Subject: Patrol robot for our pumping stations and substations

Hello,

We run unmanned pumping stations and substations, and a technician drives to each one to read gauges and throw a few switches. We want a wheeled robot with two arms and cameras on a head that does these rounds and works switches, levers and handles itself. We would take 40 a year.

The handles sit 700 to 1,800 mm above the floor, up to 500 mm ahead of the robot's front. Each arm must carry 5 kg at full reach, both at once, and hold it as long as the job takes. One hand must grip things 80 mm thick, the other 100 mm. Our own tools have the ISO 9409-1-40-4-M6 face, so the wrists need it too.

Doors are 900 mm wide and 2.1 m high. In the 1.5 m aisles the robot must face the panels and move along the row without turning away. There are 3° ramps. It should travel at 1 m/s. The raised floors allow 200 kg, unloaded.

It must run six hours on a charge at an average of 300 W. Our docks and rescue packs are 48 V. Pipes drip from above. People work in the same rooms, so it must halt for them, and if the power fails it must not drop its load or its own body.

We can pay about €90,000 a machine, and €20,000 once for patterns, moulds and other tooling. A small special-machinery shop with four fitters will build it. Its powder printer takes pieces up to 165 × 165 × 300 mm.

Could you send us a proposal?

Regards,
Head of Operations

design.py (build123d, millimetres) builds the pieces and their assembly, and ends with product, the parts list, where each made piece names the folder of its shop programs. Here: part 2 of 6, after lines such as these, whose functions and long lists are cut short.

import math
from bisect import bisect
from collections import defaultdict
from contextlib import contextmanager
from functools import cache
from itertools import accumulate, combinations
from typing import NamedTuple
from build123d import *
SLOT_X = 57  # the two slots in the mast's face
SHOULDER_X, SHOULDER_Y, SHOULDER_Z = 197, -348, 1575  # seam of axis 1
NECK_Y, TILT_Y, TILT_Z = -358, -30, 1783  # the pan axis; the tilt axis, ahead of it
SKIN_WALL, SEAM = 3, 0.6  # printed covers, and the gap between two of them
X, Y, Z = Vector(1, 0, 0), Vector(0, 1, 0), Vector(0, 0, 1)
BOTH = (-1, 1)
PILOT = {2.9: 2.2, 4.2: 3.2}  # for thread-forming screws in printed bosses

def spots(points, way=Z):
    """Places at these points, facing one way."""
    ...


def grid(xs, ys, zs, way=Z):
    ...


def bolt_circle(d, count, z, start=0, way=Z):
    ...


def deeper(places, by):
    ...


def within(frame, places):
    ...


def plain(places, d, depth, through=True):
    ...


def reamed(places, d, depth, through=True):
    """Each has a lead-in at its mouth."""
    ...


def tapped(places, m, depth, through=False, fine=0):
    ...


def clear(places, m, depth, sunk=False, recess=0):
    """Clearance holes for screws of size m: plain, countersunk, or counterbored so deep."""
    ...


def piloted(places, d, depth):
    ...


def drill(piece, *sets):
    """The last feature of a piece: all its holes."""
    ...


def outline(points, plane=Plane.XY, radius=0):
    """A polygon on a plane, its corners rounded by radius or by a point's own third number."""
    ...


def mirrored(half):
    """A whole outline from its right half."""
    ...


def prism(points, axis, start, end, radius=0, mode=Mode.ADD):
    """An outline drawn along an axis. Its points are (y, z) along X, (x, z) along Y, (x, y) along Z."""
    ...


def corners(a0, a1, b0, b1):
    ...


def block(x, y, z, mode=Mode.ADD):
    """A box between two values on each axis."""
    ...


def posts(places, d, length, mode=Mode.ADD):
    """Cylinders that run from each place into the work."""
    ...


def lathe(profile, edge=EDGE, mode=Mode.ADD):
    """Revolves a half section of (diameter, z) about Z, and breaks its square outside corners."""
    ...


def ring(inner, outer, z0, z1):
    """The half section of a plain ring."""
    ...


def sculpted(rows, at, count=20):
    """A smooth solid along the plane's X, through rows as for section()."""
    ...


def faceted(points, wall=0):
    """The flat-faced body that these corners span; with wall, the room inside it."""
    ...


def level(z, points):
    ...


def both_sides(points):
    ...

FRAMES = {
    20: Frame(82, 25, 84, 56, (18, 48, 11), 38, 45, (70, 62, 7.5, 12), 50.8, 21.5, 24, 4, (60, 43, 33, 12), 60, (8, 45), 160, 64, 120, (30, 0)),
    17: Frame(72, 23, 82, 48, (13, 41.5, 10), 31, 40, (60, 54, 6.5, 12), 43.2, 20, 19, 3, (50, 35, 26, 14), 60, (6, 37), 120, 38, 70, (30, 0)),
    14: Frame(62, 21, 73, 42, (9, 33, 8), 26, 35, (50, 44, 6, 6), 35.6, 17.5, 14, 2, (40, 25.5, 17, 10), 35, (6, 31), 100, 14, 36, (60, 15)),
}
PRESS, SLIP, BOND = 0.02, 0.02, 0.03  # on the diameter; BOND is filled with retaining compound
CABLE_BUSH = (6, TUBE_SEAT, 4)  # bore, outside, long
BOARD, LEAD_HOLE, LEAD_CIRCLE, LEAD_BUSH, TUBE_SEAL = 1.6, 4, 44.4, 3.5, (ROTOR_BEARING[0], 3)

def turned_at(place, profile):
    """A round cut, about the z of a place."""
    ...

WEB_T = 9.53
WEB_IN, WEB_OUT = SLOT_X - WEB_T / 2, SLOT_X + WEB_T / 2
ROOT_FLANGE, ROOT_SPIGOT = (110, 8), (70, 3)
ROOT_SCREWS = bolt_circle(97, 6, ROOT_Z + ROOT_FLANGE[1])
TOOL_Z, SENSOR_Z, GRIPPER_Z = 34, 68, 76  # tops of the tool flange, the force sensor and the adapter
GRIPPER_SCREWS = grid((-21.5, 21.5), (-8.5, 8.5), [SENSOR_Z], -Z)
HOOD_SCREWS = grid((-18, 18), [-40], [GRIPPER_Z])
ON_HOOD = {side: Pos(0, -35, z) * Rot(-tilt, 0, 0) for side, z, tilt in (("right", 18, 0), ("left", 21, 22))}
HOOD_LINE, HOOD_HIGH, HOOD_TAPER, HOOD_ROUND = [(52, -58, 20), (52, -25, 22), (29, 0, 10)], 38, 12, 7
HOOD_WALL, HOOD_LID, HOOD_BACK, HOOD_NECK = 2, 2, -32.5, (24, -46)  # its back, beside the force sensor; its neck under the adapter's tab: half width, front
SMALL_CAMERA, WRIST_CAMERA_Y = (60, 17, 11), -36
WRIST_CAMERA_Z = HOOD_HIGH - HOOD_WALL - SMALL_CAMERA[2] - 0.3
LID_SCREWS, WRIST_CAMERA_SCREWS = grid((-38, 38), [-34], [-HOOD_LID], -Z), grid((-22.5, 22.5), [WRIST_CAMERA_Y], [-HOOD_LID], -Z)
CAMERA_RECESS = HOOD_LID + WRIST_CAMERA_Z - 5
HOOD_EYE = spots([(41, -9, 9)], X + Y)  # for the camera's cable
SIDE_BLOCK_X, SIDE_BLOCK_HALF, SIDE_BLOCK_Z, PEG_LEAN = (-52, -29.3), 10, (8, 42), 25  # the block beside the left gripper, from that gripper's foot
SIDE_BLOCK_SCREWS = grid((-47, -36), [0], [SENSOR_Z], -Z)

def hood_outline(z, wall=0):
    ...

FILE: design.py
def hood_body(side, wall=0):
    """The hood's outer body with its neck, or with wall the room inside it, open below."""
    half, front = HOOD_NECK
    with BuildPart() as dome:
        loft([hood_outline(z, wall) for z in (-wall, HOOD_HIGH - wall)])
        fillet(dome.faces().sort_by(Axis.Z)[-1].edges(), HOOD_ROUND - wall)
    with BuildPart() as body:
        add(dome.part.moved(ON_HOOD[side]))
        if not wall:
            loft([outline(corners(-half - flare, half + flare, front - flare, HOOD_BACK + 8), Plane.XY.offset(SENSOR_Z - drop), 6 + flare / 2) for drop, flare in ((18, 4), (0, 0))])
        block((-70, 70), (HOOD_BACK - wall, 0), (0, 90), Mode.SUBTRACT)
    return body.part


def camera_hood(side):
    place, seats = ON_HOOD[side], deeper(within(ON_HOOD[side], LID_SCREWS), HOOD_LID)
    necks = deeper(HOOD_SCREWS, GRIPPER_Z - SENSOR_Z)
    with BuildPart() as hood:
        add(hood_body(side))
        with BuildPart(mode=Mode.SUBTRACT):
            add(hood_body(side, HOOD_WALL))
            posts(seats, 8, HOOD_HIGH, Mode.SUBTRACT)
            posts(necks, 8, 17, Mode.SUBTRACT)
        extrude(outline(corners(-28, 28, WRIST_CAMERA_Y - 6.5, WRIST_CAMERA_Y + 6.5), Plane(place).offset(HOOD_HIGH), 6), HOOD_WALL + 1, both=True, mode=Mode.SUBTRACT)
        drill(hood, plain(necks, PILOT[2.9], 14.5, False), plain(seats, PILOT[2.9], 10, False), plain(within(place, HOOD_EYE), 5, 9))
    return hood.part


@cache
def make_right_camera_hood():
    return camera_hood("right")


@cache
def make_left_camera_hood():
    return camera_hood("left")


@cache
def make_hood_lid():
    with BuildPart() as lid:
        extrude(hood_outline(0), -HOOD_LID)
        posts(deeper(WRIST_CAMERA_SCREWS, 1), 11, WRIST_CAMERA_Z + HOOD_LID - 1)
        drill(lid, clear(LID_SCREWS, 2.9, HOOD_LID), clear(WRIST_CAMERA_SCREWS, 3, WRIST_CAMERA_Z + HOOD_LID, recess=CAMERA_RECESS))
    return lid.part


@cache
def make_depth_camera(width, high, deep):
    """A stereo depth camera: it looks along +z, and z = 0 is its back."""
    with BuildPart() as camera:
        prism(corners(-width / 2, width / 2, -high / 2, high / 2), "Z", 0, deep, high / 2 - 0.5)
        prism(corners(2.5 - width / 2, width / 2 - 2.5, 2.5 - high / 2, high / 2 - 2.5), "Z", deep - 1.5, deep, high / 2 - 3, Mode.SUBTRACT)
        drill(camera, tapped(grid((-22.5, 22.5), [0], [0], -Z), 3, 6))
    return camera.part


@cache
def make_camera_glass(width, high, deep):
    with BuildPart() as glass:
        prism(corners(2.5 - width / 2, width / 2 - 2.5, 2.5 - high / 2, high / 2 - 2.5), "Z", deep - 1.5, deep - 0.3, high / 2 - 3)
        posts(grid([width * share for share in (-0.39, -0.09, 0.1, 0.39)], [0], [deep]), 0.4 * high, 0.9, Mode.SUBTRACT)  # the outer two are the stereo pair
    return glass.part


# ---------------------------------------------------------------- grippers: z from the foot, the fingers close along x; both have the same actuator and yoke
PIVOT_X, PIVOT_Z, PIVOT_STEP, FINGER_LINK = 30, 88, 12, 46
LINK_EYE, LINK_WIDE, PIN_D, STOUT_PIN, PIN_PLAY, LEVER = 4.2, 14, 3, 4, 0.05, 22
YOKE_X, YOKE_HALF, YOKE_DROP, PAD_FACE = 12, 10.5, (9, 15), 7.5
PAD_GROOVE = (14, 2.5)  # a V along the finger, for round handles: across, deep
GRIP_OPEN, GRIP_SHUT = 30, math.degrees(math.asin((PAD_FACE - PIVOT_X) / FINGER_LINK))
CASE_HALF, CASE_THICK, ACTUATOR = 26, 17, (34, 20, 5, 57)  # actuator: wide, thick, from, to
CASE_LINE = [(CASE_HALF, 0, 0), (CASE_HALF, 72, 8), (47.5, 80, 5), (47.5, 94, 5), (30, 97, 10), (14, 105, 30)]
CASE_SCREWS = grid((-21.6, 21.6), [CASE_THICK], (18, 62), Y)
PIVOTS = grid([side * x for side in BOTH for x in (PIVOT_X, PIVOT_X + PIVOT_STEP)], [CASE_THICK], [PIVOT_Z], Y)
HOOK_SCREWS = grid([-CASE_HALF - 4], (-8.5, 8.5), [36], -X)


def yoke_z(angle):
    return PIVOT_Z + (PIVOT_X - YOKE_X) * math.tan(math.radians(angle))


def hollow_case(side):
    """The rooms for levers, actuator, yoke and cable, in the half of a case on that side of y = 0."""
    half = ACTUATOR[0] / 2 + 0.1
    prism(corners(-60, 60, 74, 120), "Y", 0, side * (LINK_WIDE / 2 + 0.1), mode=Mode.SUBTRACT)
    prism(corners(-half, half, ACTUATOR[2], ACTUATOR[3]), "Y", 0, side * (ACTUATOR[1] / 2), 3.5, Mode.SUBTRACT)
    prism(corners(-half, half, ACTUATOR[3] + 3, 102.9), "Y", 0, side * (YOKE_HALF + 0.3), 3.5, Mode.SUBTRACT)
    prism(corners(-5, 5, -5, 70), "Y", 0, side * 5, mode=Mode.SUBTRACT)


def on_side(places, side):
    return [p for p in places if p.position.Y * side > 0]


def case_holes(side, thick):
    """For the screws that join the two halves, and for those from the adapter."""
    joining = clear(deeper(CASE_SCREWS, CASE_THICK - thick), 3, thick, recess=4 + thick - CASE_THICK) if side > 0 else tapped(deeper(CASE_SCREWS, CASE_THICK), 3, 9)
    return joining + tapped(on_side(within(Pos(0, 0, -SENSOR_Z), GRIPPER_SCREWS), side), 3, 8)


def gripper_case(side):
    with BuildPart() as case:
        prism(mirrored(CASE_LINE), "Y", 0, side * CASE_THICK)
        hollow_case(side)
        pins = within(Rot(0, 0, 90 - 90 * side), PIVOTS)
        drill(case, case_holes(side, CASE_THICK), reamed(pins, PIN_D - PRESS, CASE_THICK - LINK_WIDE / 2), tapped(on_side(deeper(HOOK_SCREWS, 4), side), 3, 5))
    return case.part


@cache
def make_gripper_front():
    return gripper_case(-1)


@cache
def make_gripper_back():
    return gripper_case(1)


def finger_link(lever):
    """A link that stands upright on its pivot; the inner one has a slotted lever for the yoke."""
    with BuildPart() as link:
        with BuildSketch(Plane.XZ.offset(-LINK_WIDE / 2)) as side:
            with Locations((0, FINGER_LINK / 2)):
                SlotCenterToCenter(FINGER_LINK, 2 * LINK_EYE, 90)
            if lever:
                with Locations((-lever / 2, 0)):
                    SlotCenterToCenter(lever, 2 * LINK_EYE)
                fillet(side.vertices().sort_by_distance((-LINK_EYE, LINK_EYE, 0))[0], 3.5)
                with Locations((2.3 - lever, 0)):
                    SlotCenterToCenter(4.6, STOUT_PIN + PIN_PLAY, mode=Mode.SUBTRACT)
        extrude(amount=LINK_WIDE)
        drill(link, reamed(grid([0], [LINK_WIDE / 2], (0, FINGER_LINK), Y), PIN_D + 0.03, LINK_WIDE))
    return link.part


@cache
def make_finger_crank():
    return finger_link(LEVER)


@cache
def make_finger_link():
    return finger_link(0)


@cache
def make_finger():
    with BuildPart() as finger:
        prism([(-3.5, -4.5, 2), (PIVOT_STEP + 4.5, -4.5, 4), (PIVOT_STEP + 4.5, 6, 3), (5, 9.5, 4.2), (3, 29, 2), (-3.5, 29)], "Y", -YOKE_HALF, YOKE_HALF)
        block((-10, 20), (-LINK_WIDE / 2 - 0.1, LINK_WIDE / 2 + 0.1), (-6, 4.6), Mode.SUBTRACT)
        drill(finger, reamed(grid((0, PIVOT_STEP), [YOKE_HALF], [0], Y), PIN_D - PRESS, 2 * YOKE_HALF))
    return finger.part


@cache
def make_finger_pad():
    wide, deep = PAD_GROOVE
    with BuildPart() as pad:
        prism(corners(-10, 10, 7, 29), "X", -PAD_FACE, -3.5, 2)
        prism([(-PAD_FACE - deep, -wide), (deep - PAD_FACE, 0), (-PAD_FACE - deep, wide)], "Z", 6, 30, mode=Mode.SUBTRACT)
    return pad.part


@cache
def make_yoke():
    with BuildPart() as yoke:
        prism(corners(-YOKE_X - 4, YOKE_X + 4, -YOKE_DROP[1], 4), "Y", -YOKE_HALF, YOKE_HALF, 3.5)
        block((-20, 20), (-LINK_WIDE / 2 - 0.1, LINK_WIDE / 2 + 0.1), (-YOKE_DROP[0], 5), Mode.SUBTRACT)
        drill(yoke, reamed(grid((-YOKE_X, YOKE_X), [YOKE_HALF], [0], Y), STOUT_PIN - PRESS, 2 * YOKE_HALF), clear([Pos(0, 0, -YOKE_DROP[0])], 3, YOKE_DROP[1] - YOKE_DROP[0], sunk=True))
    return yoke.part


ROD_LENGTH, ROD_NUT = 40, 8


@cache
def make_grip_actuator():
    low, high = (yoke_z(a) - YOKE_DROP[1] - ROD_LENGTH for a in (GRIP_SHUT, GRIP_OPEN))
    with BuildPart() as case:
        prism(corners(-ACTUATOR[0] / 2, ACTUATOR[0] / 2, *ACTUATOR[2:]), "Y", -ACTUATOR[1] / 2, ACTUATOR[1] / 2, 4)
        lathe([(0, low), (12.2, low), (12.2, high + ROD_NUT), (8.1, high + ROD_NUT), (8.1, ACTUATOR[3] + 1), (0, ACTUATOR[3] + 1)], 0, Mode.SUBTRACT)
    return case.part


@cache
def make_grip_rod():
    with BuildPart() as rod:
        lathe([(0, 0), (8, 0), (8, ROD_NUT - ROD_LENGTH), (12, ROD_NUT - ROD_LENGTH), (12, -ROD_LENGTH), (0, -ROD_LENGTH)], 0)
        drill(rod, tapped([Pos()], 3, 8))
    return rod.part


@cache
def make_switch_hook():
    """The small hook beside the right gripper, for toggles and flaps."""
    x = -CASE_HALF
    with BuildPart() as hook:
        prism([(x, 41), (x, 14), (x - 20, 14, 2.5), (x - 20, 7, 1), (x - 24, 7, 1), (x - 28, 15, 1), (x - 28, 22, 2), (x - 4, 22, 3.5), (x - 4, 41)], "Y", -12.5, 12.5)
        drill(hook, clear(HOOK_SCREWS, 3, 4))
    return hook.part


# ---------------------------------------------------------------- the left gripper: knuckle and outer link on one side of each parallelogram, two inner links on the other; it opens 112
CLAW_LINK, CLAW_PAD, CLAW_STEP = 62, 11.5, Vector(-12, 0, 8)  # from pivot to finger; the pad's face inside the finger's inner pin; from an outer pin to the inner one
CLAW_LEAN = math.degrees(math.asin((CLAW_PAD - PIVOT_X - CLAW_STEP.X) / CLAW_LINK)) - GRIP_SHUT  # the links, outward from upright, when the lever is level
CLAW_TIP, KNUCKLE, KNUCKLE_TAIL, KNUCKLE_EYE = (Z * CLAW_LINK).rotate(Axis.Y, CLAW_LEAN), Vector(37, 0, -4), 12, 4.5  # from the outer pivot
ON_KNUCKLE = Plane(KNUCKLE, x_dir=Y.cross(CLAW_TIP - KNUCKLE), z_dir=CLAW_TIP - KNUCKLE).location
OUTER_PINS = (0, KNUCKLE_TAIL, (CLAW_TIP - KNUCKLE).length)  # two of them pin the outer link fast to its knuckle, so the pads stay parallel
OUTER_HALF, OUTER_EYE, TIP_HALF, INNER_KNEE = 14, 5, 10, (-8, 26)
INNER_SPACER, INNER_T = (4.2, 7, 6), 3.04  # bore, outside, long; the links' sheet
INNER_Y = TIP_HALF + INNER_SPACER[2] + 0.1
PALM_THICK, PALM_FACE = 16, 19  # half the case under the inner links, and at its raised face
PALM_LINE = [(29, 0), (29, 78, 6), (37, 83, 5), (37, 93, 5), (24, 104, 10), (12, 110, 25)]
PALM_FACE_LINE = [(26, 0), (26, 66, 20), (16, 88, 4)]
OUTER_PIVOTS, INNER_PIVOTS = (grid((-x, x), [PALM_THICK], [z], Y) for x, z in ((PIVOT_X, PIVOT_Z), (PIVOT_X + CLAW_STEP.X, PIVOT_Z + CLAW_STEP.Z)))
ON_PEG = Pos(SIDE_BLOCK_X[1], 0, SIDE_BLOCK_Z[1]) * Rot(0, -PEG_LEAN, 0) * Pos(-12.5, 0, 0)
LINK_SCREW_LONG, LINK_SCREW_HEAD, LINK_SCREW_THREAD = 4, (7, 3), (3, 7)  # the shoulder screws on which the inner links run
PEG, PEG_SHANK = (10, 22), (6, 10)  # across, long


def palm(side):
    """The half of the case on that side of y = 0."""
    outer, inner = (within(Rot(0, 0, 90 - 90 * side), pins) for pins in (OUTER_PIVOTS, INNER_PIVOTS))
    with BuildPart() as case:
        prism(mirrored(PALM_LINE), "Y", 0, side * PALM_THICK)
        prism(mirrored(PALM_FACE_LINE), "Y", 0, side * PALM_FACE)
        hollow_case(side)
        drill(case, case_holes(side, PALM_FACE), reamed(outer, STOUT_PIN - PRESS, PALM_THICK - LINK_WIDE / 2), tapped(inner, LINK_SCREW_THREAD[0], PALM_THICK - LINK_WIDE / 2, True))
    return case.part


@cache
def make_palm_front():
    return palm(-1)


@cache
def make_palm_back():
    return palm(1)


def strap(points, eye, plane):
    """The outline of a bent link: eyes of that radius at these points, and rounded inside corners."""
    with BuildSketch(plane) as sketch:
        for a, b in zip(points, points[1:]):
            SlotCenterPoint((Vector(a) + Vector(b)) / 2, b, 2 * eye)
        fillet([v for v in sketch.vertices() if min(math.dist((v.X, v.Y), p) for p in points) > eye + 0.001], 3.5)
    return sketch.sketch


@cache
def make_knuckle():
    """About its pivot, with its slotted lever level."""
    pins = within(ON_KNUCKLE, grid([0], [LINK_WIDE / 2], OUTER_PINS[:2], Y))
    with BuildPart() as knuckle:
        extrude(strap([(-LEVER, 0), (0, 0), *((p.position.X, p.position.Z) for p in pins)], KNUCKLE_EYE, Plane.XZ), LINK_WIDE / 2, both=True)
        with BuildSketch(Plane.XZ):
            with Locations((2.3 - LEVER, 0)):
                SlotCenterToCenter(4.6, STOUT_PIN + PIN_PLAY)
        extrude(amount=LINK_WIDE, both=True, mode=Mode.SUBTRACT)
        drill(knuckle, reamed(spots([(0, LINK_WIDE / 2, 0)], Y), STOUT_PIN + 0.03, LINK_WIDE), reamed(pins, STOUT_PIN - PRESS, LINK_WIDE))
    return knuckle.part


@cache
def make_outer_link():
    """Upright on its lowest pin, with a fork at each end."""
    length = OUTER_PINS[2]
    with BuildPart() as link:
        with BuildSketch(Plane.XZ):
            with Locations((0, length / 2)):
                SlotCenterToCenter(length, 2 * OUTER_EYE, 90)
        extrude(amount=OUTER_HALF, both=True)
        for half, start, end in ((LINK_WIDE / 2 + 0.05, -20, KNUCKLE_TAIL + KNUCKLE_EYE + 3), (TIP_HALF + 0.1, length - 9.5, length + 20)):
            prism(corners(-half, half, start, end), "X", -OUTER_EYE, OUTER_EYE, 2.5, Mode.SUBTRACT)
        drill(link, reamed(grid([0], [OUTER_HALF], OUTER_PINS, Y), STOUT_PIN - PRESS, 2 * OUTER_HALF))
    return link.part


@cache
def make_inner_link():
    """Upright on its pivot; it runs on a shoulder screw, and the finger's pin is pressed into it."""
    with BuildPart() as link:
        extrude(strap([(0, 0), INNER_KNEE, (0, CLAW_LINK)], OUTER_EYE, Plane.XZ), INNER_T / 2, both=True)
        drill(link, *(reamed(spots([(0, INNER_T / 2, z)], Y), STOUT_PIN + fit, INNER_T) for z, fit in ((0, 0.03), (CLAW_LINK, -PRESS))))
    return link.part


@cache
def make_fingertip():
    """About its inner pin."""
    face = PAD_FACE - 3.5 - CLAW_PAD  # the pad's back
    with BuildPart() as tip:
        prism([(face, -1.5, 4), (13, -15, 5), (19.5, -6.5, 5), (3, 7, 8), (0, 31, 2), (face, 31)], "Y", -TIP_HALF, TIP_HALF)
        drill(tip, reamed(spots([Y * TIP_HALF, Y * TIP_HALF - CLAW_STEP], Y), STOUT_PIN + 0.03, 2 * TIP_HALF))
    return tip.part


@cache
def make_side_block():
    """It holds the peg with which the left hand lifts flaps and carries rings."""
    (outer, inner), (foot, top) = SIDE_BLOCK_X, SIDE_BLOCK_Z
    with BuildPart() as holder:
        prism([(outer, foot), (inner, foot), (inner, top, 1), (outer, top - (inner - outer) * math.tan(math.radians(PEG_LEAN)), 2)], "Y", -SIDE_BLOCK_HALF, SIDE_BLOCK_HALF)
        drill(holder, tapped(within(Pos(0, 0, foot - SENSOR_Z), SIDE_BLOCK_SCREWS), 3, 9), reamed([ON_PEG], PEG_SHANK[0], PEG_SHANK[1] + 1, False))
    return holder.part


@cache
def make_side_peg():
    (d, long), (shank, deep) = PEG, PEG_SHANK
    with BuildPart() as pin:
        lathe([(0, -deep), (shank + 2 * PRESS, -deep), (shank + 2 * PRESS, 0), (d, 0), (d, long - 4), (d - 4, long), (0, long)])
    return pin.part


# ================================================================ torso and head
TORSO_PLANE = Plane((0, 0, 0), x_dir=Z, z_dir=Y)
TORSO_BOTTOM, TORSO_TOP, TORSO_SPLIT = 1304, 1688, -350
# Rows up the torso: z, half width, front
TORSO_ROWS = [(TORSO_BOTTOM, 96, -414, -232), (1330, 109, -424, -226), (1378, 138, -446, -218), (1430, 167, -465, -214), (1480, 189, -478, -212), (1530, 196, -483, -212),
              (1575, 197, -481, -212), (1615, 196, -469, -216), (1645, 190, -448, -226), (1663, 165, -426, -240), (1677, 118, -405, -262), (TORSO_TOP, 62, -392, -300)]
TORSO_FULL = (4, 2.9)  # back, front
CHEST_FACET = ((84, -478, 1500), (183, -424, 1545), (128, -402, 1378))  # the flat under each chest's crease
PANEL = [(60, -442, 1326), (72, -428, 1318), (84, -424, 1378), (91, -440, 1480), (82, -440, 1498), (72, -488, 1494), (79, -490, 1482), (72, -484, 1445), (68, -466, 1390),
         (60, -400, 1318), (84, -400, 1378), (82, -420, 1498)]  # corners of the raised belly panel


def torso_rows(wall):
    rows = []
    for k, (z, half, front, back) in enumerate(TORSO_ROWS):
        a, b = TORSO_ROWS[max(k - 1, 0)], TORSO_ROWS[min(k + 1, len(TORSO_ROWS) - 1)]
        lean = [math.hypot(b[0] - a[0], b[i] - a[i]) for i in (1, 2, 3)]
        inward = [wall * (b[0] - a[0]) / s for s in lean]
        rise = wall * (b[1] - a[1]) / lean[0] if k else -wall
        rows.append((z + min(rise, 0), inward[0] - half + max(rise, 0) / 2, half - inward[0] - max(rise, 0) / 2, front + max(inward[1], wall * 0.6), back - max(inward[2], wall * 0.6), *TORSO_FULL, SHOULDER_Y))
    return rows


@cache
def torso_skin(wall=0):
    """The torso's outer body, or with wall the room inside it, open below."""
    facet = Plane(CHEST_FACET[0], z_dir=(Vector(CHEST_FACET[2]) - Vector(CHEST_FACET[0])).cross(Vector(CHEST_FACET[1]) - Vector(CHEST_FACET[0]))).offset(-wall)
    with BuildPart() as skin:
        add(sculpted(torso_rows(wall), TORSO_PLANE, 24))
        for side in BOTH:
            split(bisect_by=Plane((side * facet.origin.X, facet.origin.Y, facet.origin.Z), z_dir=(side * facet.z_dir.X, facet.z_dir.Y, facet.z_dir.Z)), keep=Keep.BOTTOM)
    return skin.part


# The head's centre housing and throat, about the pan axis on the floor: right-hand corners
HEAD_CORNERS = [*level(1866, [(36, -60), (50, -44), (50, 44), (36, 60)]), *level(1856, [(60, -42), (60, 42)]), *level(1832, [(37, -72), (37, 72)]),
                *level(1724, [(37, -72), (37, 72)]), *level(1732, [(60, -42), (60, 42)]), *level(1706, [(28, -58), (44, -36), (44, 36), (28, 58)])]
THROAT_CORNERS = [*level(1664, [(36, -66), (40, -36)]), *level(1697, [(20, -56), (26, -36)]), *level(1704, [(19, -56), (25, -36)])]
POD_X, POD_HALF, POD_LONG, POD_ROUND = (63, 154), 55, 41, 9  # from and to; half height; half length


# ================================================================ base
CHASSIS_Z, CHASSIS_T = 335, 9.53  # the plate that carries all
FLOOR_Z = CHASSIS_Z + CHASSIS_T
FENDER_IN, FENDER_BACK, COVER_BOTTOM = 97, -190, 328
BELT_LINE = [(FENDER_IN, -398), (250, -398), (293, -340), (293, -250), (240, FENDER_BACK), (FENDER_IN, FENDER_BACK)]
SKIRT_LINE = [(FENDER_IN, -396), (245, -396), (284, -337), (284, -253), (236, FENDER_BACK), (FENDER_IN, FENDER_BACK)]
SHOULDER_LINE = [(288, -338), (288, -252), (236, FENDER_BACK), (FENDER_IN, FENDER_BACK)]
FENDER_BODIES = [
    [*level(COVER_BOTTOM, SKIRT_LINE), *level(372, SKIRT_LINE)],  # skirt
    [*level(358, BELT_LINE), *level(443, BELT_LINE)],  # belt
    [*level(426, [(FENDER_IN, -367), (228, -367), *SHOULDER_LINE]), (228, -376, 444), *level(444, SHOULDER_LINE), *level(466, [(FENDER_IN, -387), (168, -387)]),  # shoulder, with its overhanging brow
     *level(492, [(FENDER_IN, -342), (168, -342), (209, -326), (205, -245), (FENDER_IN, -225)]), *level(470, [(FENDER_IN, FENDER_BACK), (190, FENDER_BACK)])],
    [*level(420, [(186, -332), (295, -332), (295, -258), (186, -258)]), *level(450, [(295, -330), (295, -260)]), *level(503, [(186, -322), (218, -322), (218, -268), (186, -268)])],  # ridge
    [*level(475, [(FENDER_IN, -361), (169, -361), (208, -331), (208, -245), (FENDER_IN, -232)]), *level(531, [(110, -343), (160, -343), (189, -325)]), *level(540, [(112, -312), (184, -312), (184, -278), (112, -272)])],  # hump
]
BUMPER_LINE, BUMPER_Z = [(150.5, -398.5), (150.5, -453), (200, -440), (232, -418), (236, -398.5)], (358, 440)
NOSE_HALF, NOSE_FRONT, NOSE_BACK, NOSE_TOP, DECK_Z = 149.5, -470, -308, 434, 483
NOSE_LINE = [(88, NOSE_FRONT), (NOSE_HALF, -455)]
NOSE_BODIES = [
    both_sides([*level(350, [(88, NOSE_FRONT + 4), (NOSE_HALF, -451), (NOSE_HALF, -399)]), *level(362, NOSE_LINE), *level(423, NOSE_LINE), *level(NOSE_TOP, [(86, -452), (NOSE_HALF, -440)]), (NOSE_HALF, -399, 442)]),
    both_sides([*level(350, [(96, -420), (96, NOSE_BACK)]), *level(NOSE_TOP, [(96, -420), (96, NOSE_BACK)])]),
    both_sides([*level(415, [(96, -358), (96, NOSE_BACK)]), (96, -358, NOSE_TOP), *level(DECK_Z, [(96, -324), (96, NOSE_BACK)])]),
]
CHIN_CORNERS = both_sides([*level(CHASSIS_Z, [(86, -460), (88, -432), (50, -385)]), *level(258, [(82, -454), (82, -443)]), (32, -405, 280), *level(236, [(45, -450), (30, -420)])])
FLANK_HALF = 94.5  # four flank covers, two a side
FLANK_IN, FLANK_RIM, FLANK_SEAL = 141.5, 492, (12, 4)  # their rim beside mast and housing, and the foam on it: high, free
FLANK_LINE = [(FLANK_IN, COVER_BOTTOM), (232, COVER_BOTTOM), (238, 350), (238, 415), (178, 478), (FLANK_IN, 478)]
BOX_BACK, BOX_KNEE, BOX_TOP = 148, 722, 900  # the housing behind the mast


@cache
def fender_skin(wall=0):
    with BuildPart() as skin:
        add([faceted(body, wall) for body in FENDER_BODIES])
    return skin.part


@cache
def nose_skin(wall=0):
    with BuildPart() as skin:
        add([faceted(body, wall) for body in NOSE_BODIES])
    return skin.part


CARRIAGE_Y, CARRIAGE_Z, CARRIAGE_HALF = (-149.7, -137), (1300, 1680), 109

WEB_FRONT, WEB_TOP, BEAM_X, BEAM_Y, BEAM_Z = -404, 1632, (29, 64), (-406, -236), (1280, TORSO_BOTTOM)
WEB_LINE = [(CARRIAGE_Y[0], 1238), (-172, 1238, 6), (BEAM_Y[1] + 5, BEAM_Z[0] + 2, 6), (BEAM_Y[1] + 5, BEAM_Z[1], 5), (-345, BEAM_Z[1]), (WEB_FRONT, 1372), (WEB_FRONT, WEB_TOP), (CARRIAGE_Y[0], WEB_TOP)]
WEB_WINDOWS = [[(-250, 1335), (-335, 1335), (-378, 1385), (-378, 1490), (-250, 1490)]]
WEB_SCREW_Z = (1320, 1395, 1470, 1545, 1615)
DUCT_Z, DUCT, DUCT_END = 1434, (22, 7.5), WEB_WINDOWS[0][0][0]  # the torso's cables cross the mast's slot inside the left web: groove wide, deep
LIFT_CABLE, CABLE_PITCH = 6, 6.2
BULKHEAD_T, BULKHEAD_LINE = 4.76, [(98, 1378), (128, 1465), (146, 1540), (146, 1608), (108, 1634)]
BULKHEAD_SCREW_Z = (1400, 1500)
NECK_PLATE_Z, BACK_PLATE_Y = (WEB_TOP - 12.7, WEB_TOP), (-223.94, -216)
FRAME_SCREWS = [(-385, 1625.65), (-255, 1625.65), (-219.97, 1360), (-219.97, 1480), (-219.97, 1600)]  # y, z: through the webs into neck plate and back plate
BEAM_SCREW_Y, TRIM_SCREW = (-325, -260), (46, -385)
BACK_SHELL_Z, BACK_SHELL_Y = 1524, -203
BACK_SHELL_SCREWS = {"lower": (1350, 1495), "upper": (1545, 1612)}
CHEST_BOSSES, BELLY_BOSSES, COLLAR_BOSSES = [(104, 1440), (120, 1500), (92, 1624)], [(34, 1392), (34, 1436)], [(28, 1604)]
COMPUTER_Z, TORSO_BOARD_Z, TORSO_BOARD = 1425, 1565, (90, 70)
TORSO_PLUG_Y = BACK_PLATE_Y[0] - 8 - BOARD - 10  # the mouths of its power sockets
TORSO_BOARD_POSTS = grid((-40, 40), [BACK_PLATE_Y[0]], (TORSO_BOARD_Z - 30, TORSO_BOARD_Z + 30), -Y)
PAN_SCREWS = within(Pos(0, NECK_Y, 0), bolt_circle(66, 4, WEB_TOP + 5, 45))


def behind_bulkhead(bosses, sides=BOTH):
    return spots([(side * x, WEB_FRONT, z) for x, z in bosses for side in sides], Y)


@cache
def make_web():
    """Stands at x = 0; left and right are the same piece."""
    face = WEB_T / 2
    with BuildPart() as web:
        prism(WEB_LINE, "X", -face, face)
        for window in WEB_WINDOWS:
            prism(window, "X", -face, face, 12, Mode.SUBTRACT)
        posts(spots([(face, SHOULDER_Y, SHOULDER_Z)], X), ROOT_SPIGOT[0], WEB_T, Mode.SUBTRACT)
        block((face - DUCT[1], face), (DUCT_END, CARRIAGE_Y[0]), (DUCT_Z - DUCT[0] / 2, DUCT_Z + DUCT[0] / 2), Mode.SUBTRACT)
        root = [Pos(face, SHOULDER_Y + p.position.Y, SHOULDER_Z + p.position.X) * Rot(0, 90, 0) for p in ROOT_SCREWS]
        drill(web, tapped(root, 6, WEB_T, True), clear(spots([(face, y, z) for y, z in FRAME_SCREWS], X), 4, WEB_T),
              tapped(grid([face], [BACK_SHELL_Y], sum(BACK_SHELL_SCREWS.values(), ()), X), 4, WEB_T, True), tapped(grid([0], [CARRIAGE_Y[0]], WEB_SCREW_Z, Y), 5, 14),
              tapped(grid([0], [WEB_FRONT], BULKHEAD_SCREW_Z, -Y), 5, 11), tapped(grid([0], BEAM_SCREW_Y, [BEAM_Z[1]], -Z), 5, 13))
    return web.part


@cache
def make_cable_duct():
    """It closes a web's groove flush, so that the brushes run over it."""
    floor, half = WEB_T / 2 - DUCT[1], DUCT[0] / 2 - 0.2
    with BuildPart() as duct:
        block((floor, WEB_T / 2 - 0.1), (DUCT_END, CARRIAGE_Y[0] - 2), (DUCT_Z - half, DUCT_Z + half))
        block((floor, floor + CABLE_PITCH), (DUCT_END, CARRIAGE_Y[0]), (DUCT_Z - 1.5 * CABLE_PITCH, DUCT_Z + 1.5 * CABLE_PITCH), Mode.SUBTRACT)
    return duct.part


@cache
def make_beam():
    """About its own middle in x and z, so that it turns over for the other side."""
    middle, half = sum(BEAM_X) / 2, (BEAM_Z[1] - BEAM_Z[0]) / 2
    with BuildPart() as beam:
        block([x - middle for x in BEAM_X], BEAM_Y, (-half, half))
        drill(beam, clear(grid([SLOT_X - middle], BEAM_SCREW_Y, [half]), 5, 2 * half), clear(spots([(TRIM_SCREW[0] - middle, TRIM_SCREW[1], half)]), 4.2, 2 * half))
    return beam.part


def from_webs(screws):
    return [place for side in BOTH for place in spots([(side * WEB_IN, y, z) for y, z in screws], X * side)]


@cache
def make_neck_plate():
    with BuildPart() as plate:
        block((-WEB_IN, WEB_IN), (WEB_FRONT + 1, BACK_PLATE_Y[1] - 8), NECK_PLATE_Z)
        prism(corners(-30, 30, -305, -245), "Z", *NECK_PLATE_Z, 10, Mode.SUBTRACT)
        drill(plate, tapped(from_webs(FRAME_SCREWS[:2]), 4, 12), tapped(deeper(PAN_SCREWS, 5), 4, 12.7, True), plain(spots([(0, NECK_Y, WEB_TOP)]), 16, 12.7))
    return plate.part


@cache
def make_back_plate():
    with BuildPart() as plate:
        block((-WEB_IN, WEB_IN), BACK_PLATE_Y, (1322, WEB_TOP))
        for z in range(1385, 1480, 16):
            prism(corners(-32, 32, z - 4, z + 4), "Y", *BACK_PLATE_Y, 3.5, Mode.SUBTRACT)
        drill(plate, tapped(from_webs(FRAME_SCREWS[2:]), 4, 12), tapped(TORSO_BOARD_POSTS, 3, 7.94, True), tapped(unit_screws("Vision computer", 0), 4, 7.94, True))
    return plate.part


@cache
def make_bulkhead():
    with BuildPart() as plate:
        prism(mirrored(BULKHEAD_LINE), "Y", WEB_FRONT - BULKHEAD_T, WEB_FRONT, 8)
        prism(corners(-40, 40, 1458, 1585), "Y", WEB_FRONT - BULKHEAD_T, WEB_FRONT, 10, Mode.SUBTRACT)
        drill(plate, clear(behind_bulkhead(CHEST_BOSSES + BELLY_BOSSES + COLLAR_BOSSES), 4.2, BULKHEAD_T), clear(grid((-SLOT_X, SLOT_X), [WEB_FRONT], BULKHEAD_SCREW_Z, Y), 5, BULKHEAD_T))
    return plate.part


@cache
def make_torso_board():
    with BuildPart() as board:
        prism(corners(-TORSO_BOARD[0] / 2, TORSO_BOARD[0] / 2, -TORSO_BOARD[1] / 2, TORSO_BOARD[1] / 2), "Z", 0, BOARD, 3)
        drill(board, plain(grid((-40, 40), (-30, 30), [BOARD]), 3.2, BOARD))
    return board.part


# ---------------------------------------------------------------- torso shells
STERNUM, BELLY_TOP, WAIST_Z, TRIM_Z, BELLY_BACK, WING_Y, NECK_HOLE, ARM_HOLE = 23, 1502, 1380, 1318, -409.5, -373, 62, 85
CHEST_LINE = [(STERNUM, BELLY_TOP), (STERNUM, 1574), (128, 1704), (220, 1704), (220, WAIST_Z), (97, WAIST_Z, 8), (92, 1486, 6), (82, BELLY_TOP, 6)]
CHEST_CAMERA, CHEST_CAMERA_AT = (124, 26, 29), (0, -461, 1475)
CHEST_TURN = 7  # the chest shells lie turned by this in their own frame, to fit the printer
RIB_Z = (1401, 1356)
BEZEL_D, BEZEL_FACE = 100, SHOULDER_X - 1  # the ring round each arm's root, and the flat that it lies on
# Under each seam that looks up, one shell's lip laps beneath the other, with foam between them
LAP, LAP_ROOT, LAP_DEEP, LAP_FOAM = 8, 6, (4, 5.8), 1.5  # wide; on its own shell; its two faces under the skin; the foam, free
LAP_END = SHOULDER_Z + ARM_HOLE / 2 + 1
NAPE_FOOT = (BACK_PLATE_Y[0] - 2, BACK_PLATE_Y[1] + 3)  # the upper shells' drip edge over the back plate
# The raised shoulder on each side of the neck: the head's housing and the pods pass 2 over it
GUARD_CORNERS = [(41, -428, 1650), (78, -428, 1650), (89, -404, 1650), (96, TORSO_SPLIT, 1668), (41, TORSO_SPLIT, 1668), (41, -408, 1703), (68, -408, 1709), (78, -396, 1710), (82, TORSO_SPLIT, 1704), (41, TORSO_SPLIT, 1696)]
GUARD_RIB = (60, TORSO_TOP - 11, TORSO_TOP - 5)  # half width, from and to
GUARD_LINE = [(89, -335), (80, -398), (70, -411)]  # the opening in the collar that the neck guard closes; its edge lies under shoulders and throat
RELEASE_PAD = Plane((140.6, -222.6, 1480), z_dir=Y.rotate(Axis.Z, -24)).location  # each arm's brake release, behind its shoulder
RELEASE_SEAT = (38, 8)  # across, thick


@cache
def torso_wall():
    with BuildPart() as wall:
        add(torso_skin())
        posts(spots([(SHOULDER_X, SHOULDER_Y, SHOULDER_Z)], X), BEZEL_D, 2 * SHOULDER_X)
        block((-BEZEL_FACE, BEZEL_FACE), (-520, -150), (TORSO_BOTTOM - 1, TORSO_TOP + 1), Mode.INTERSECT)
        add(torso_skin(SKIN_WALL), mode=Mode.SUBTRACT)
        posts(spots([(220, SHOULDER_Y, SHOULDER_Z)], X), ARM_HOLE, 440, Mode.SUBTRACT)
        posts(spots([(0, NECK_Y, 1700)]), NECK_HOLE, 40, Mode.SUBTRACT)
    return wall.part


def zone(*prisms):
    """A room made of outlines along Y: (points, from, to) each."""
    with BuildPart() as room:
        for points, start, end in prisms:
            prism(points, "Y", start, end)
        posts(spots([(0, NECK_Y, 1720)]), NECK_HOLE + 1, 60, Mode.SUBTRACT)
    return room.part


def under_skin(room, outer, inner):
    """What of a room lies between two depths under the torso's skin."""
    with BuildPart() as layer:
        add(room)
        add(torso_skin(outer), mode=Mode.INTERSECT)
        add(torso_skin(inner), mode=Mode.SUBTRACT)
    return layer.part


def lap(room, beyond):
    """A lip along a seam: it fills that room under its own shell, and steps down where it lies beyond the seam."""
    with BuildPart() as lip:
        add(under_skin(room, 2, LAP_DEEP[1]))
        with BuildPart(mode=Mode.SUBTRACT):
            add(beyond)
            add(torso_skin(LAP_DEEP[0]), mode=Mode.SUBTRACT)
    return lip.part


def collar_edge(shift):
    """The slanting seam between collar and left chest, moved outward."""
    return [(x - SEAM + shift, z + 0.2) for x, z in CHEST_LINE[1:3]]


def beside_collar(start, end):
    return [*collar_edge(start), *collar_edge(end)[::-1]]


def over_shoulder(start):
    """From beside the collar's edge, out to the arm's root."""
    (x0, z0), (x1, z1) = collar_edge(start)
    return [(x0 + (x1 - x0) * (LAP_END - z0) / (z1 - z0), LAP_END), (220, LAP_END), (220, z1), (x1, z1)]


@cache
def make_left_shoulder_seal():
    """Drawn free, as it lies on the lips of collar and chest."""
    across = corners(0, 220, LAP_END + 0.5, 1710)
    return under_skin(zone((beside_collar(0.5, LAP - 0.5), -520, TORSO_SPLIT + 2), (across, TORSO_SPLIT + 0.5, TORSO_SPLIT + LAP - 0.5)), LAP_DEEP[0] - LAP_FOAM, LAP_DEEP[0])


@cache
def make_right_shoulder_seal():
    return other_hand(make_left_shoulder_seal())


def nape_strip(start, end, less=0):
    return corners(start, end, WEB_TOP + 1 + less, 1710), NECK_Y + 20, -150


@cache
def make_nape_seal():
    return under_skin(zone(nape_strip(0.5 - LAP, 0, 0.5)), LAP_DEEP[0] - LAP_FOAM, LAP_DEEP[0])


@cache
def make_back_plate_seal():
    with BuildPart() as seal:
        block((-WEB_OUT, WEB_OUT), (BACK_PLATE_Y[1] - 12, BACK_PLATE_Y[1]), (WEB_TOP, WEB_TOP + LAP_FOAM))
    return seal.part


@cache
def make_shoulder_bezel():
    """It is pushed over the arm root's seam ring, and closes the gap to the shells; z = 0 is the seam."""
    bore, face = FRAMES[20].skin + 0.1, BEZEL_FACE - SHOULDER_X
    with BuildPart() as bezel:
        lathe([(bore, -5), (ARM_HOLE - 0.3, -5), (ARM_HOLE - 0.3, face), (BEZEL_D + 4, face), (BEZEL_D + 4, 1), (BEZEL_D, 2), (bore + 5, 2), (bore, -0.2)], 0.2)
    return bezel.part


def bosses(places, inside_of, d=13, reach=90):
    """Screw bosses that run from these places to a shell's wall."""
    with BuildPart() as stubs:
        posts(places, d, reach)
        add(inside_of, mode=Mode.INTERSECT)
    return stubs.part


def front_bosses(points, sides=BOTH):
    return deeper(behind_bulkhead(points, sides), BULKHEAD_T)


def turned_over(places):
    """The same places on the other side of x = 0."""
    return [Plane((-p.position.X, p.position.Y, p.position.Z), z_dir=(-Plane(p).z_dir.X, Plane(p).z_dir.Y, Plane(p).z_dir.Z)).location for p in places]


@cache
def chest_shell():
    seats = front_bosses(CHEST_BOSSES, [1])
    with BuildPart() as shell:
        add(torso_wall())
        prism(CHEST_LINE, "Y", -520, TORSO_SPLIT, mode=Mode.INTERSECT)
        add(lap(zone((over_shoulder(LAP + 0.5), TORSO_SPLIT - LAP_ROOT, TORSO_SPLIT + LAP)), zone((corners(0, 230, SHOULDER_Z, 1710), TORSO_SPLIT, -150))))
        add(bosses(seats, torso_skin(1.5)))
        drill(shell, plain(seats, PILOT[4.2], 14, False))
    return shell.part


@cache
def make_left_chest():
    with BuildPart() as shell:
        add(chest_shell(), rotation=(0, 0, CHEST_TURN))
    return shell.part


@cache
def make_right_chest():
    with BuildPart() as shell:
        add(make_left_chest().mirror(Plane.YZ))
    return shell.part


# In their own frames, to fit the printer
COLLAR_LEAN, BELLY_LEAN, TRIM_LEAN = Rot(-8.8, 0, 0), Rot(-75, 0, 0), Rot(45, 0, 0)
LOIN_LEAN = {side: Rot(7, -10 * side, 14 * side) for side in BOTH}


def laid(cover, lean):
    """A cover as it lies in the powder bed."""
    with BuildPart() as leaning:
        add(cover.moved(lean))
    return leaning.part


@cache
def collar_wall():
    """The dark Y between the chests, with its lips."""
    edges = lambda start, end: [([(side * x, z) for x, z in beside_collar(start, end)], -520, TORSO_SPLIT + 1) for side in BOTH]
    with BuildPart() as wall:
        add(torso_wall())
        with BuildPart():  # a rim under the neck seal's track
            add(turned_at(Pos(0, NECK_Y, 0), ring(NECK_HOLE, NECK_HOLE + 20, PAN_OUT_Z + 1, TORSO_TOP - 1)))
            add(torso_skin(1.5), mode=Mode.INTERSECT)
        prism(mirrored([(STERNUM - SEAM, CHEST_LINE[0][1]), *collar_edge(0)]), "Y", -520, TORSO_SPLIT, mode=Mode.INTERSECT)
        add(lap(zone(*edges(-LAP_ROOT, LAP), (mirrored(collar_edge(LAP)), TORSO_SPLIT - LAP_ROOT, TORSO_SPLIT + LAP)), zone(*edges(0, 2 * LAP), (mirrored(collar_edge(2 * LAP)), TORSO_SPLIT, -150))))
    return wall.part


def guard_opening(play, mode):
    prism(mirrored([(x - play, y + play) for x, y in GUARD_LINE]), "Z", WEB_TOP, TORSO_TOP + 1, mode=mode)


@cache
def make_collar():
    seats = front_bosses(COLLAR_BOSSES)
    with BuildPart() as collar:
        add(collar_wall())
        guard_opening(0, Mode.SUBTRACT)
        add(bosses(seats, torso_skin(1.5)))
        drill(collar, plain(seats, PILOT[4.2], 14, False))
    return laid(collar.part, COLLAR_LEAN)


@cache
def make_neck_guard():
    """The deck round the neck, with two hollow shoulders that are bonded onto the collar."""
    shoulders = lambda wall, drop: [faceted([(side * x, y, z - drop * (z < TORSO_TOP)) for x, y, z in GUARD_CORNERS], wall) for side in BOTH]
    with BuildPart() as guard:
        add(collar_wall())
        guard_opening(0.3, Mode.INTERSECT)
        with BuildPart():
            add(shoulders(0, 0))
            block((-42, 42), (behind := NECK_Y + THROAT_CORNERS[1][1] + 0.3, behind + 1.8), (PAN_OUT_Z, 1702))  # a wall between them, behind the throat
            add(torso_skin(2), mode=Mode.SUBTRACT)
            with BuildPart(mode=Mode.SUBTRACT):
                add(torso_skin())
                guard_opening(1, Mode.SUBTRACT)
        add(shoulders(2.5, 4), mode=Mode.SUBTRACT)
        with BuildPart():  # a rib under each rear lip takes the neck seal's thrust
            block((-GUARD_RIB[0], GUARD_RIB[0]), (TORSO_SPLIT - LAP_ROOT - 2, TORSO_SPLIT + LAP), GUARD_RIB[1:])
            posts(spots([(0, NECK_Y, TORSO_TOP)]), NECK_HOLE + 2, 20, Mode.SUBTRACT)
    return guard.part


@cache
def make_throat():
    with BuildPart() as throat:
        add(faceted(both_sides(THROAT_CORNERS)).moved(Pos(0, NECK_Y, 0)))
        prism(corners(-19, 19, NECK_Y - 58.5, NECK_Y - 40), "Z", 1698, 1704.5, 7)  # its cap
        add(torso_skin(), mode=Mode.SUBTRACT)
    return throat.part


@cache
def make_belly():
    seats, (wide, high, deep), (_, back, z) = front_bosses(BELLY_BOSSES), CHEST_CAMERA, CHEST_CAMERA_AT
    line = mirrored([(150, TRIM_Z + SEAM), (150, WAIST_Z - SEAM), (96.4, WAIST_Z - SEAM), (91.4, 1485), (81, BELLY_TOP - SEAM)])
    panel = both_sides(PANEL)
    with BuildPart() as ribs:
        for rib in RIB_Z:
            prism(mirrored([(62, rib - 4), (75, rib + 8), (75, rib + 16), (59, rib + 3)]), "Y", -520, -430)
        add(faceted(panel, 2.8), mode=Mode.SUBTRACT)
    with BuildPart() as niche:  # for the depth camera
        prism(corners(-wide / 2 - 4, wide / 2 + 4, z - high / 2 - 4, z + high), "Y", -520, back + 4, 12)
        add(faceted(panel, 1), mode=Mode.INTERSECT)
    with BuildPart() as belly:
        add([torso_skin(), faceted(panel)])
        add([torso_skin(SKIN_WALL), faceted(panel, 4.5)], mode=Mode.SUBTRACT)
        add(niche.part)
        add(ribs.part, mode=Mode.SUBTRACT)
        prism(corners(-wide / 2 - 0.4, wide / 2 + 0.4, z - high / 2 - 0.4, z + high / 2 + 0.4), "Y", -520, back, high / 2 - 0.5, Mode.SUBTRACT)
        prism(corners(-wide / 2 - 5, wide / 2 + 5, z - high / 2 - 3, z + high / 2 + 3), "Y", -520, back - deep + 3.5, 12, Mode.SUBTRACT)
        add(bosses(seats, faceted(panel, 3)))
        prism(line, "Y", -520, WING_Y, mode=Mode.INTERSECT)
        prism(mirrored([(88, TRIM_Z - 1), (66, TRIM_Z + 10.6)]), "Y", -520, BELLY_BACK + 5, mode=Mode.SUBTRACT)
        drill(belly, plain(seats, PILOT[4.2], 14, False), clear(grid((-22.5, 22.5), [back + 4], [z], Y), 3, 4), plain(spots([(45, back + 4, z)], Y), 12, 4))
    return laid(belly.part, BELLY_LEAN)


@cache
def make_waist_trim():
    x, y = TRIM_SCREW
    seats = grid((-x, x), [y], [TORSO_BOTTOM], -Z)
    with BuildPart() as floor:
        add(torso_skin(1.5))
        block((-150, 150), (-500, -150), (TORSO_BOTTOM, TORSO_BOTTOM + SKIN_WALL), Mode.INTERSECT)
    with BuildPart() as trim:
        add(torso_wall())
        block((-150, 150), (-500, -150), (TORSO_BOTTOM - 1, TRIM_Z), Mode.INTERSECT)
        add(floor.part)
        add(faceted(both_sides([*level(TORSO_BOTTOM, [(84, -414), (60, -424), (84, -406)]), *level(TRIM_Z - 2, [(85, -418), (85, -410)]), *level(TRIM_Z + 10, [(65, -432), (65, -410)]), (62, -432, 1312)])))
        posts(seats, 12, 14)
        for side in BOTH:
            block((side * (WEB_IN - 0.5), side * (WEB_OUT + 0.5)), (-360, -150), (1290, 1340), Mode.SUBTRACT)
        prism(corners(-26, 26, -290, -250), "Z", 1290, 1310, 8, Mode.SUBTRACT)
        drill(trim, piloted(seats, 4.2, 14))
    return laid(trim.part, TRIM_LEAN)


@cache
def back_shell(part):
    """The left upper or lower shell behind the chest, with a flange that lies on the web."""
    low, high = (BACK_SHELL_Z + SEAM, 1700) if part == "upper" else (TRIM_Z + SEAM, BACK_SHELL_Z)
    heights = BACK_SHELL_SCREWS[part]
    with BuildPart() as flange:
        block((WEB_OUT, WEB_OUT + 4), (-245, BACK_SHELL_Y + 8), (heights[0] - 14, heights[1] + 14))
        add(torso_skin(1.5), mode=Mode.SUBTRACT)
    with BuildPart() as shell:
        add(torso_wall())
        if part == "upper":
            prism([(WEB_OUT + 0.2, low), (220, low), (220, high), (SEAM / 2, high), (SEAM / 2, WEB_TOP + 1), (WEB_OUT + 0.2, WEB_TOP + 1)], "Y", TORSO_SPLIT + SEAM, -150, mode=Mode.INTERSECT)
            with BuildPart():
                block((SEAM / 2, WEB_OUT + 0.2), NAPE_FOOT, (WEB_TOP + 1, WEB_TOP + 3.5))
                add(torso_skin(1.5), mode=Mode.SUBTRACT)
        else:
            prism([(-150, low), (-150, high), (TORSO_SPLIT + SEAM, high), (TORSO_SPLIT + SEAM, WAIST_Z - SEAM), (WING_Y + SEAM, WAIST_Z - SEAM), (WING_Y + SEAM, low)], "X", WEB_OUT + 0.2, 220, mode=Mode.INTERSECT)
            posts([RELEASE_PAD], *RELEASE_SEAT)
        add(flange.part)
        posts(spots([(WEB_OUT, y, z) for y, z in FRAME_SCREWS[2:]], -X), 9, 2.6, Mode.SUBTRACT)  # over the screw heads
        drill(shell, clear(grid([WEB_OUT + 4], [BACK_SHELL_Y], heights, X), 4, 4), plain([RELEASE_PAD] * (part == "lower"), 22.4, RELEASE_SEAT[1]))
    return shell.part


def other_hand(piece):
    with BuildPart() as copy:
        add(piece)
        mirror(about=Plane.YZ, mode=Mode.REPLACE)
    return copy.part


@cache
def make_left_upper_back():
    with BuildPart() as shell:
        add(back_shell("upper"))
        add(lap(zone(nape_strip(-LAP, LAP_ROOT)), zone(nape_strip(-2 * LAP, SEAM / 2, -1))))
    return shell.part


@cache
def make_right_upper_back():
    return other_hand(back_shell("upper"))


@cache
def make_left_lower_back():
    return laid(back_shell("lower"), LOIN_LEAN[1])


@cache
def make_right_lower_back():
    return other_hand(make_left_lower_back())


# ---------------------------------------------------------------- head: about the pan axis
HEAD_SERVO = (56, 42, 6)  # case across, case long, output long
PAN_OUT_Z, HEAD_BASE_Z = WEB_TOP + HEAD_SERVO[1] + HEAD_SERVO[2], (1712, 1721.53)
CHEEK_X, CHEEK_LINE = (33.5, 43.03), [(-28, HEAD_BASE_Z[0]), (28, HEAD_BASE_Z[0]), (32, 1735), (32, 1820, 6), (-54, 1820, 6), (-54, 1746)]
TILT_BEARING, TILT_SHAFT_END, TILT_FLANGE = (17, 26, 5), 84, (41, 5)  # 6803
TILT_OUT_X = HEAD_SERVO[1] + HEAD_SERVO[2] - CHEEK_X[0]
SERVO_CIRCLE, TILT_BORE, POD_SCREW_X, POD_HUB = 32, 9, (70, 79), 14.5
TILT_CABLE_HOLE = spots([(TILT_BEARING[0] / 2, 0, 28.5)], X)
NECK_SCREWS = bolt_circle(SERVO_CIRCLE, 4, HEAD_BASE_Z[1], 45)
HEAD_SHELL_Y, HEAD_SHELL_Z, HEAD_BASE_SCREW_Y = (-36.5, 24), (1742, 1812), 20  # the screws of face and nape
POD_WALL, POD_LENS_X, POD_CAMERA = 2.5, 112, (42, 42, 62)
NECK_SEAL, TILT_SEAL = (56, 5, 7), (TILT_BEARING[0], 3, 3)  # V-rings: shaft, wide, long
HEAD_LAP, POD_GASKET, WINDOW_T = 5, (1.5, 1), 2  # the gasket: free, squeezed
WIPER_AT, LAMP_AT = (76, 27), (80, -40)  # x, z on the camera pod's face
POD_VENT, POD_FEET = (88, 10), (-14, 12)  # x, y under each pod; y of the camera's screws
SIDE_SEAM = [(70, 1819), (70, 1817.6), (51, 1816.4), (41.8, 1803), (41.8, 1728), (40.6, 1728), (40.6, 1803.5), (50.2, 1817.8)]


@cache
def make_head_servo(foot):
    """Hollow-shaft servo; the pan one has a foot flange, the tilt one tapped holes in its back."""
    d, length, _ = HEAD_SERVO
    with BuildPart() as case:
        lathe([(19, 0), (d + 20 * foot, 0), *([(d + 20, 5), (d, 5)] if foot else []), (d, length), (19, length)])
        drill(case, clear(bolt_circle(66, 4, 5, 45), 4, 5) if foot else tapped(bolt_circle(44, 4, 0, 45, -Z), 4, 8))
    return case.part


@cache
def make_head_servo_output():
    _, length, out = HEAD_SERVO
    with BuildPart() as output:
        lathe([(17.6, 2), (18.8, 2), (18.8, length + 0.1), (44, length + 0.1), (44, length + out), (17.6, length + out)])
        drill(output, tapped(bolt_circle(SERVO_CIRCLE, 4, length + out, 45), 4, out - 0.1, True))
    return output.part


@cache
def make_neck():
    with BuildPart() as neck_tube:
        lathe(ring(18, 56, PAN_OUT_Z, HEAD_BASE_Z[0]))
        drill(neck_tube, clear(deeper(NECK_SCREWS, HEAD_BASE_Z[1] - HEAD_BASE_Z[0]), 4, HEAD_BASE_Z[0] - PAN_OUT_Z))
    return neck_tube.part


@cache
def make_head_base():
    thick = HEAD_BASE_Z[1] - HEAD_BASE_Z[0]
    with BuildPart() as base:
        block((-CHEEK_X[0], CHEEK_X[0]), (-30, 30), HEAD_BASE_Z)
        ends = [p for side in BOTH for p in grid([side * CHEEK_X[0]], (-HEAD_BASE_SCREW_Y, HEAD_BASE_SCREW_Y), [sum(HEAD_BASE_Z) / 2], X * side)]
        drill(base, clear(NECK_SCREWS, 4, thick, recess=1.5), plain([Pos(0, 0, HEAD_BASE_Z[1])], 16, thick), tapped(ends, 4, 8))
    return base.part


def on_tilt_axis(x, side=1):
    return Pos(side * x, TILT_Y, TILT_Z) * Rot(0, side * 90, 0)


TILT_SEAT = TILT_BEARING[1] - PRESS / 2  # M7


def head_cheek(side):
    """The right one also carries the tilt servo."""
    inner, outer = CHEEK_X
    on_face = lambda ys, zs: grid([side * outer], ys, zs, X * side)
    with BuildPart() as cheek:
        prism(CHEEK_LINE, "X", side * inner, side * outer)
        posts([seat := on_tilt_axis(outer, side)], TILT_SEAT, TILT_BEARING[2], Mode.SUBTRACT)
        posts([seat], TILT_BEARING[1] - 3, outer - inner, Mode.SUBTRACT)
        drill(cheek, clear(within(seat, bolt_circle(44, 4, 0, 45)) * (side < 0), 4, outer - inner, sunk=True), tapped(on_face(HEAD_SHELL_Y, HEAD_SHELL_Z), 3, outer - inner, True),
              clear(on_face((-HEAD_BASE_SCREW_Y, HEAD_BASE_SCREW_Y), [sum(HEAD_BASE_Z) / 2]), 4, outer - inner))
    return cheek.part


@cache
def make_left_head_cheek():
    return head_cheek(1)


@cache
def make_right_head_cheek():
    return head_cheek(-1)


@cache
def make_tilt_shaft():
    """Along z, which lies across the head."""
    d, end, (flange, thick) = TILT_BEARING[0] + PRESS / 2, TILT_SHAFT_END, TILT_FLANGE
    with BuildPart() as shaft:
        lathe([(TILT_BORE, -end), (d, -end), (d, TILT_OUT_X), (flange, TILT_OUT_X), (flange, TILT_OUT_X + thick), (d, TILT_OUT_X + thick), (d, end), (TILT_BORE, end)])
        drill(shaft, clear(bolt_circle(SERVO_CIRCLE, 4, TILT_OUT_X + thick, 45), 4, thick), tapped(grid([0], [d / 2], [side * x for side in BOTH for x in POD_SCREW_X], Y), 4, 4.5, True),
              plain(TILT_CABLE_HOLE, CABLE_BUSH[1], 6.5))
    return shaft.part


def head_shell(side):
    """The part of the centre housing on that side of the tilt axis."""
    seats, neck = on_flanks(60, [HEAD_SHELL_Y[side > 0]], HEAD_SHELL_Z), NECK_SEAL[0] / 2 + 1
    with BuildPart() as shell:
        add(faceted(both_sides(HEAD_CORNERS)))
        add(faceted(both_sides(HEAD_CORNERS), 2.5), mode=Mode.SUBTRACT)
        with BuildPart(mode=Mode.SUBTRACT):  # the seam round each side panel
            for hand in BOTH:
                prism([(hand * x, z) for x, z in SIDE_SEAM], "Y", -80, 80)
            add(faceted(both_sides(HEAD_CORNERS), 0.8), mode=Mode.SUBTRACT)
        block((-70, 70), (TILT_Y + side * SEAM / 2, side * 90), (1690, 1880), Mode.INTERSECT)
        if side > 0:
            with BuildPart():  # a lip that laps under the face shell, and sheds what comes through the seam
                add(faceted(both_sides(HEAD_CORNERS), 2))
                block((-70, 70), (TILT_Y + SEAM / 2, TILT_Y + HEAD_LAP), (1730, 1880), Mode.INTERSECT)
                with BuildPart():
                    add(faceted(both_sides(HEAD_CORNERS), 2.75))
                    block((-70, 70), (TILT_Y - HEAD_LAP, TILT_Y + HEAD_LAP), (1730, 1880), Mode.INTERSECT)
                add(faceted(both_sides(HEAD_CORNERS), 4.25), mode=Mode.SUBTRACT)
                posts(on_flanks(60, HEAD_SHELL_Y[:1], HEAD_SHELL_Z), 11, 10, Mode.SUBTRACT)
        posts(deeper(seats, 1), 10, 59 - CHEEK_X[1])
        posts([on_tilt_axis(70)], 20, 140, Mode.SUBTRACT)
        prism(mirrored([(neck, TILT_Y), (neck, neck, neck - 1)]), "Z", 1700, HEAD_BASE_Z[0], mode=Mode.SUBTRACT)
        if side < 0:
            prism(corners(-18.5, 18.5, 1843, 1862), "Y", -64, -52, 8)
            prism(corners(-16.2, 16.2, 1845.3, 1859.7), "Y", -80, -50, 7, Mode.SUBTRACT)
            block((-1, 1), (-80, -62), (1712, 1731), Mode.SUBTRACT)  # the slit through which the housing breathes and drains
        drill(shell, clear(seats, 3, 60 - CHEEK_X[1], recess=4))
    return shell.part


@cache
def make_face_shell():
    return head_shell(-1)


@cache
def make_nape_shell():
    return head_shell(1)


@cache
def make_range_sensor():
    with BuildPart() as sensor:
        prism(corners(-16.1, 16.1, 1845.4, 1859.6), "Y", -68, -52, 6.9)
        posts(grid((-8, 8), [-68], [1852.5], -Y), 7, 1, Mode.SUBTRACT)
    return sensor.part


POD_MIDDLE = sum(POD_X) / 2
SHADE_LINE = [(37.5, -1), (42.5, -4), (44, -2.5), (38.5, 2)]  # from the middle of a pod's roof
POD_LID_SCREWS = grid([0], [POD_LONG], (7 - POD_HALF, POD_HALF - 7), Y)


def pod_screws(side):
    return grid([side * x for x in POD_SCREW_X], [POD_HUB], [0], Y)


def pod_vent(side):
    return spots([(side * POD_VENT[0], POD_VENT[1], -POD_HALF)], -Z)


def pod(side, window):
    """A sensor pod on that side, about the tilt axis; it opens at the back."""
    x0, x1 = sorted(side * x for x in POD_X)
    back, feet = POD_LONG - 3 - POD_GASKET[1], grid([side * POD_LENS_X], POD_FEET, [-POD_HALF], -Z)
    lens, lid = spots([(side * POD_LENS_X, -POD_LONG, 0)], -Y), within(Pos(side * POD_MIDDLE, -3, 0), POD_LID_SCREWS)
    hub = spots([(side * POD_X[0], 0, 0)], X * -side)
    with BuildPart() as case:
        prism(corners(x0, x1, -POD_HALF, POD_HALF), "Y", -POD_LONG, back, POD_ROUND)
        chamfer(case.faces().sort_by(Axis.Y)[0].edges(), 1.2)
        prism(corners(x0 + POD_WALL, x1 - POD_WALL, POD_WALL - POD_HALF, POD_HALF - POD_WALL), "Y", 4 - POD_LONG, back, POD_ROUND - POD_WALL, Mode.SUBTRACT)
        prism([(side * POD_MIDDLE + x, POD_HALF + z) for x, z in mirrored(SHADE_LINE)], "Y", -POD_LONG - 7, 20)  # sun shade
        prism(corners(-POD_HUB, POD_HUB, -POD_HUB, POD_HUB), "X", side * (POD_X[0] + 1), side * (TILT_SHAFT_END + 1), 5)
        posts(hub, TILT_BEARING[0] + 0.2, 23, Mode.SUBTRACT)
        posts(deeper(feet, 1), 12, POD_HALF - POD_CAMERA[1] / 2 - 1)
        posts(deeper(lid, POD_GASKET[1]), 10, 13)
        posts(lid, 7, 2)  # the lid stops on these
        posts(lens, window + 0.2, WINDOW_T, Mode.SUBTRACT)  # the window lies flush, for the wiper
        posts(lens, window - 6, 5, Mode.SUBTRACT)
        extras = [*plain(spots([(WIPER_AT[0], -POD_LONG, WIPER_AT[1])], -Y), 5, 4), *plain(spots([(LAMP_AT[0], -POD_LONG, LAMP_AT[1])], -Y), 12, 4)] if side > 0 else []
        drill(case, clear(feet, 3, POD_HALF - POD_CAMERA[1] / 2, recess=POD_HALF - POD_CAMERA[1] / 2 - 5), plain(lid, PILOT[2.9], 11, False), clear(pod_screws(side), 4, 7), extras,
              plain(pod_vent(side), 10, POD_WALL))
    return case.part


@cache
def make_camera_pod():
    return pod(1, 50)


@cache
def make_thermal_pod():
    return pod(-1, 44)


@cache
def make_pod_lid():
    half = (POD_X[1] - POD_X[0]) / 2
    with BuildPart() as lid:
        prism(corners(-half, half, -POD_HALF, POD_HALF), "Y", POD_LONG - 3, POD_LONG, POD_ROUND)
        chamfer(lid.faces().sort_by(Axis.Y)[-1].edges(), 1.2)
        drill(lid, clear(POD_LID_SCREWS, 2.9, 3))
    return lid.part


@cache
def make_pod_gasket():
    half = (POD_X[1] - POD_X[0]) / 2
    with BuildPart() as gasket:
        for inward, mode in ((0, Mode.ADD), (POD_WALL + 0.5, Mode.SUBTRACT)):
            prism(corners(inward - half, half - inward, inward - POD_HALF, POD_HALF - inward), "Y", POD_LONG - 3 - POD_GASKET[0], POD_LONG - 3, POD_ROUND - inward, mode)
    return gasket.part


@cache
def make_v_ring(shaft, wide, long):
    """Drawn free: it is stretched over its shaft, and its lip is pressed back by the face at z = 0."""
    bore, lip = shaft - 0.25 * wide, -0.15 * long
    with BuildPart() as seal:
        lathe([(bore, long), (shaft + 1.4 * wide, long), (shaft + 1.6 * wide, long / 2), (shaft + 0.8 * wide, long / 2 - 0.3), (shaft + 2 * wide, lip + 0.5), (shaft + 2 * wide - 0.6, lip), (bore, long / 3)], 0)
    return seal.part
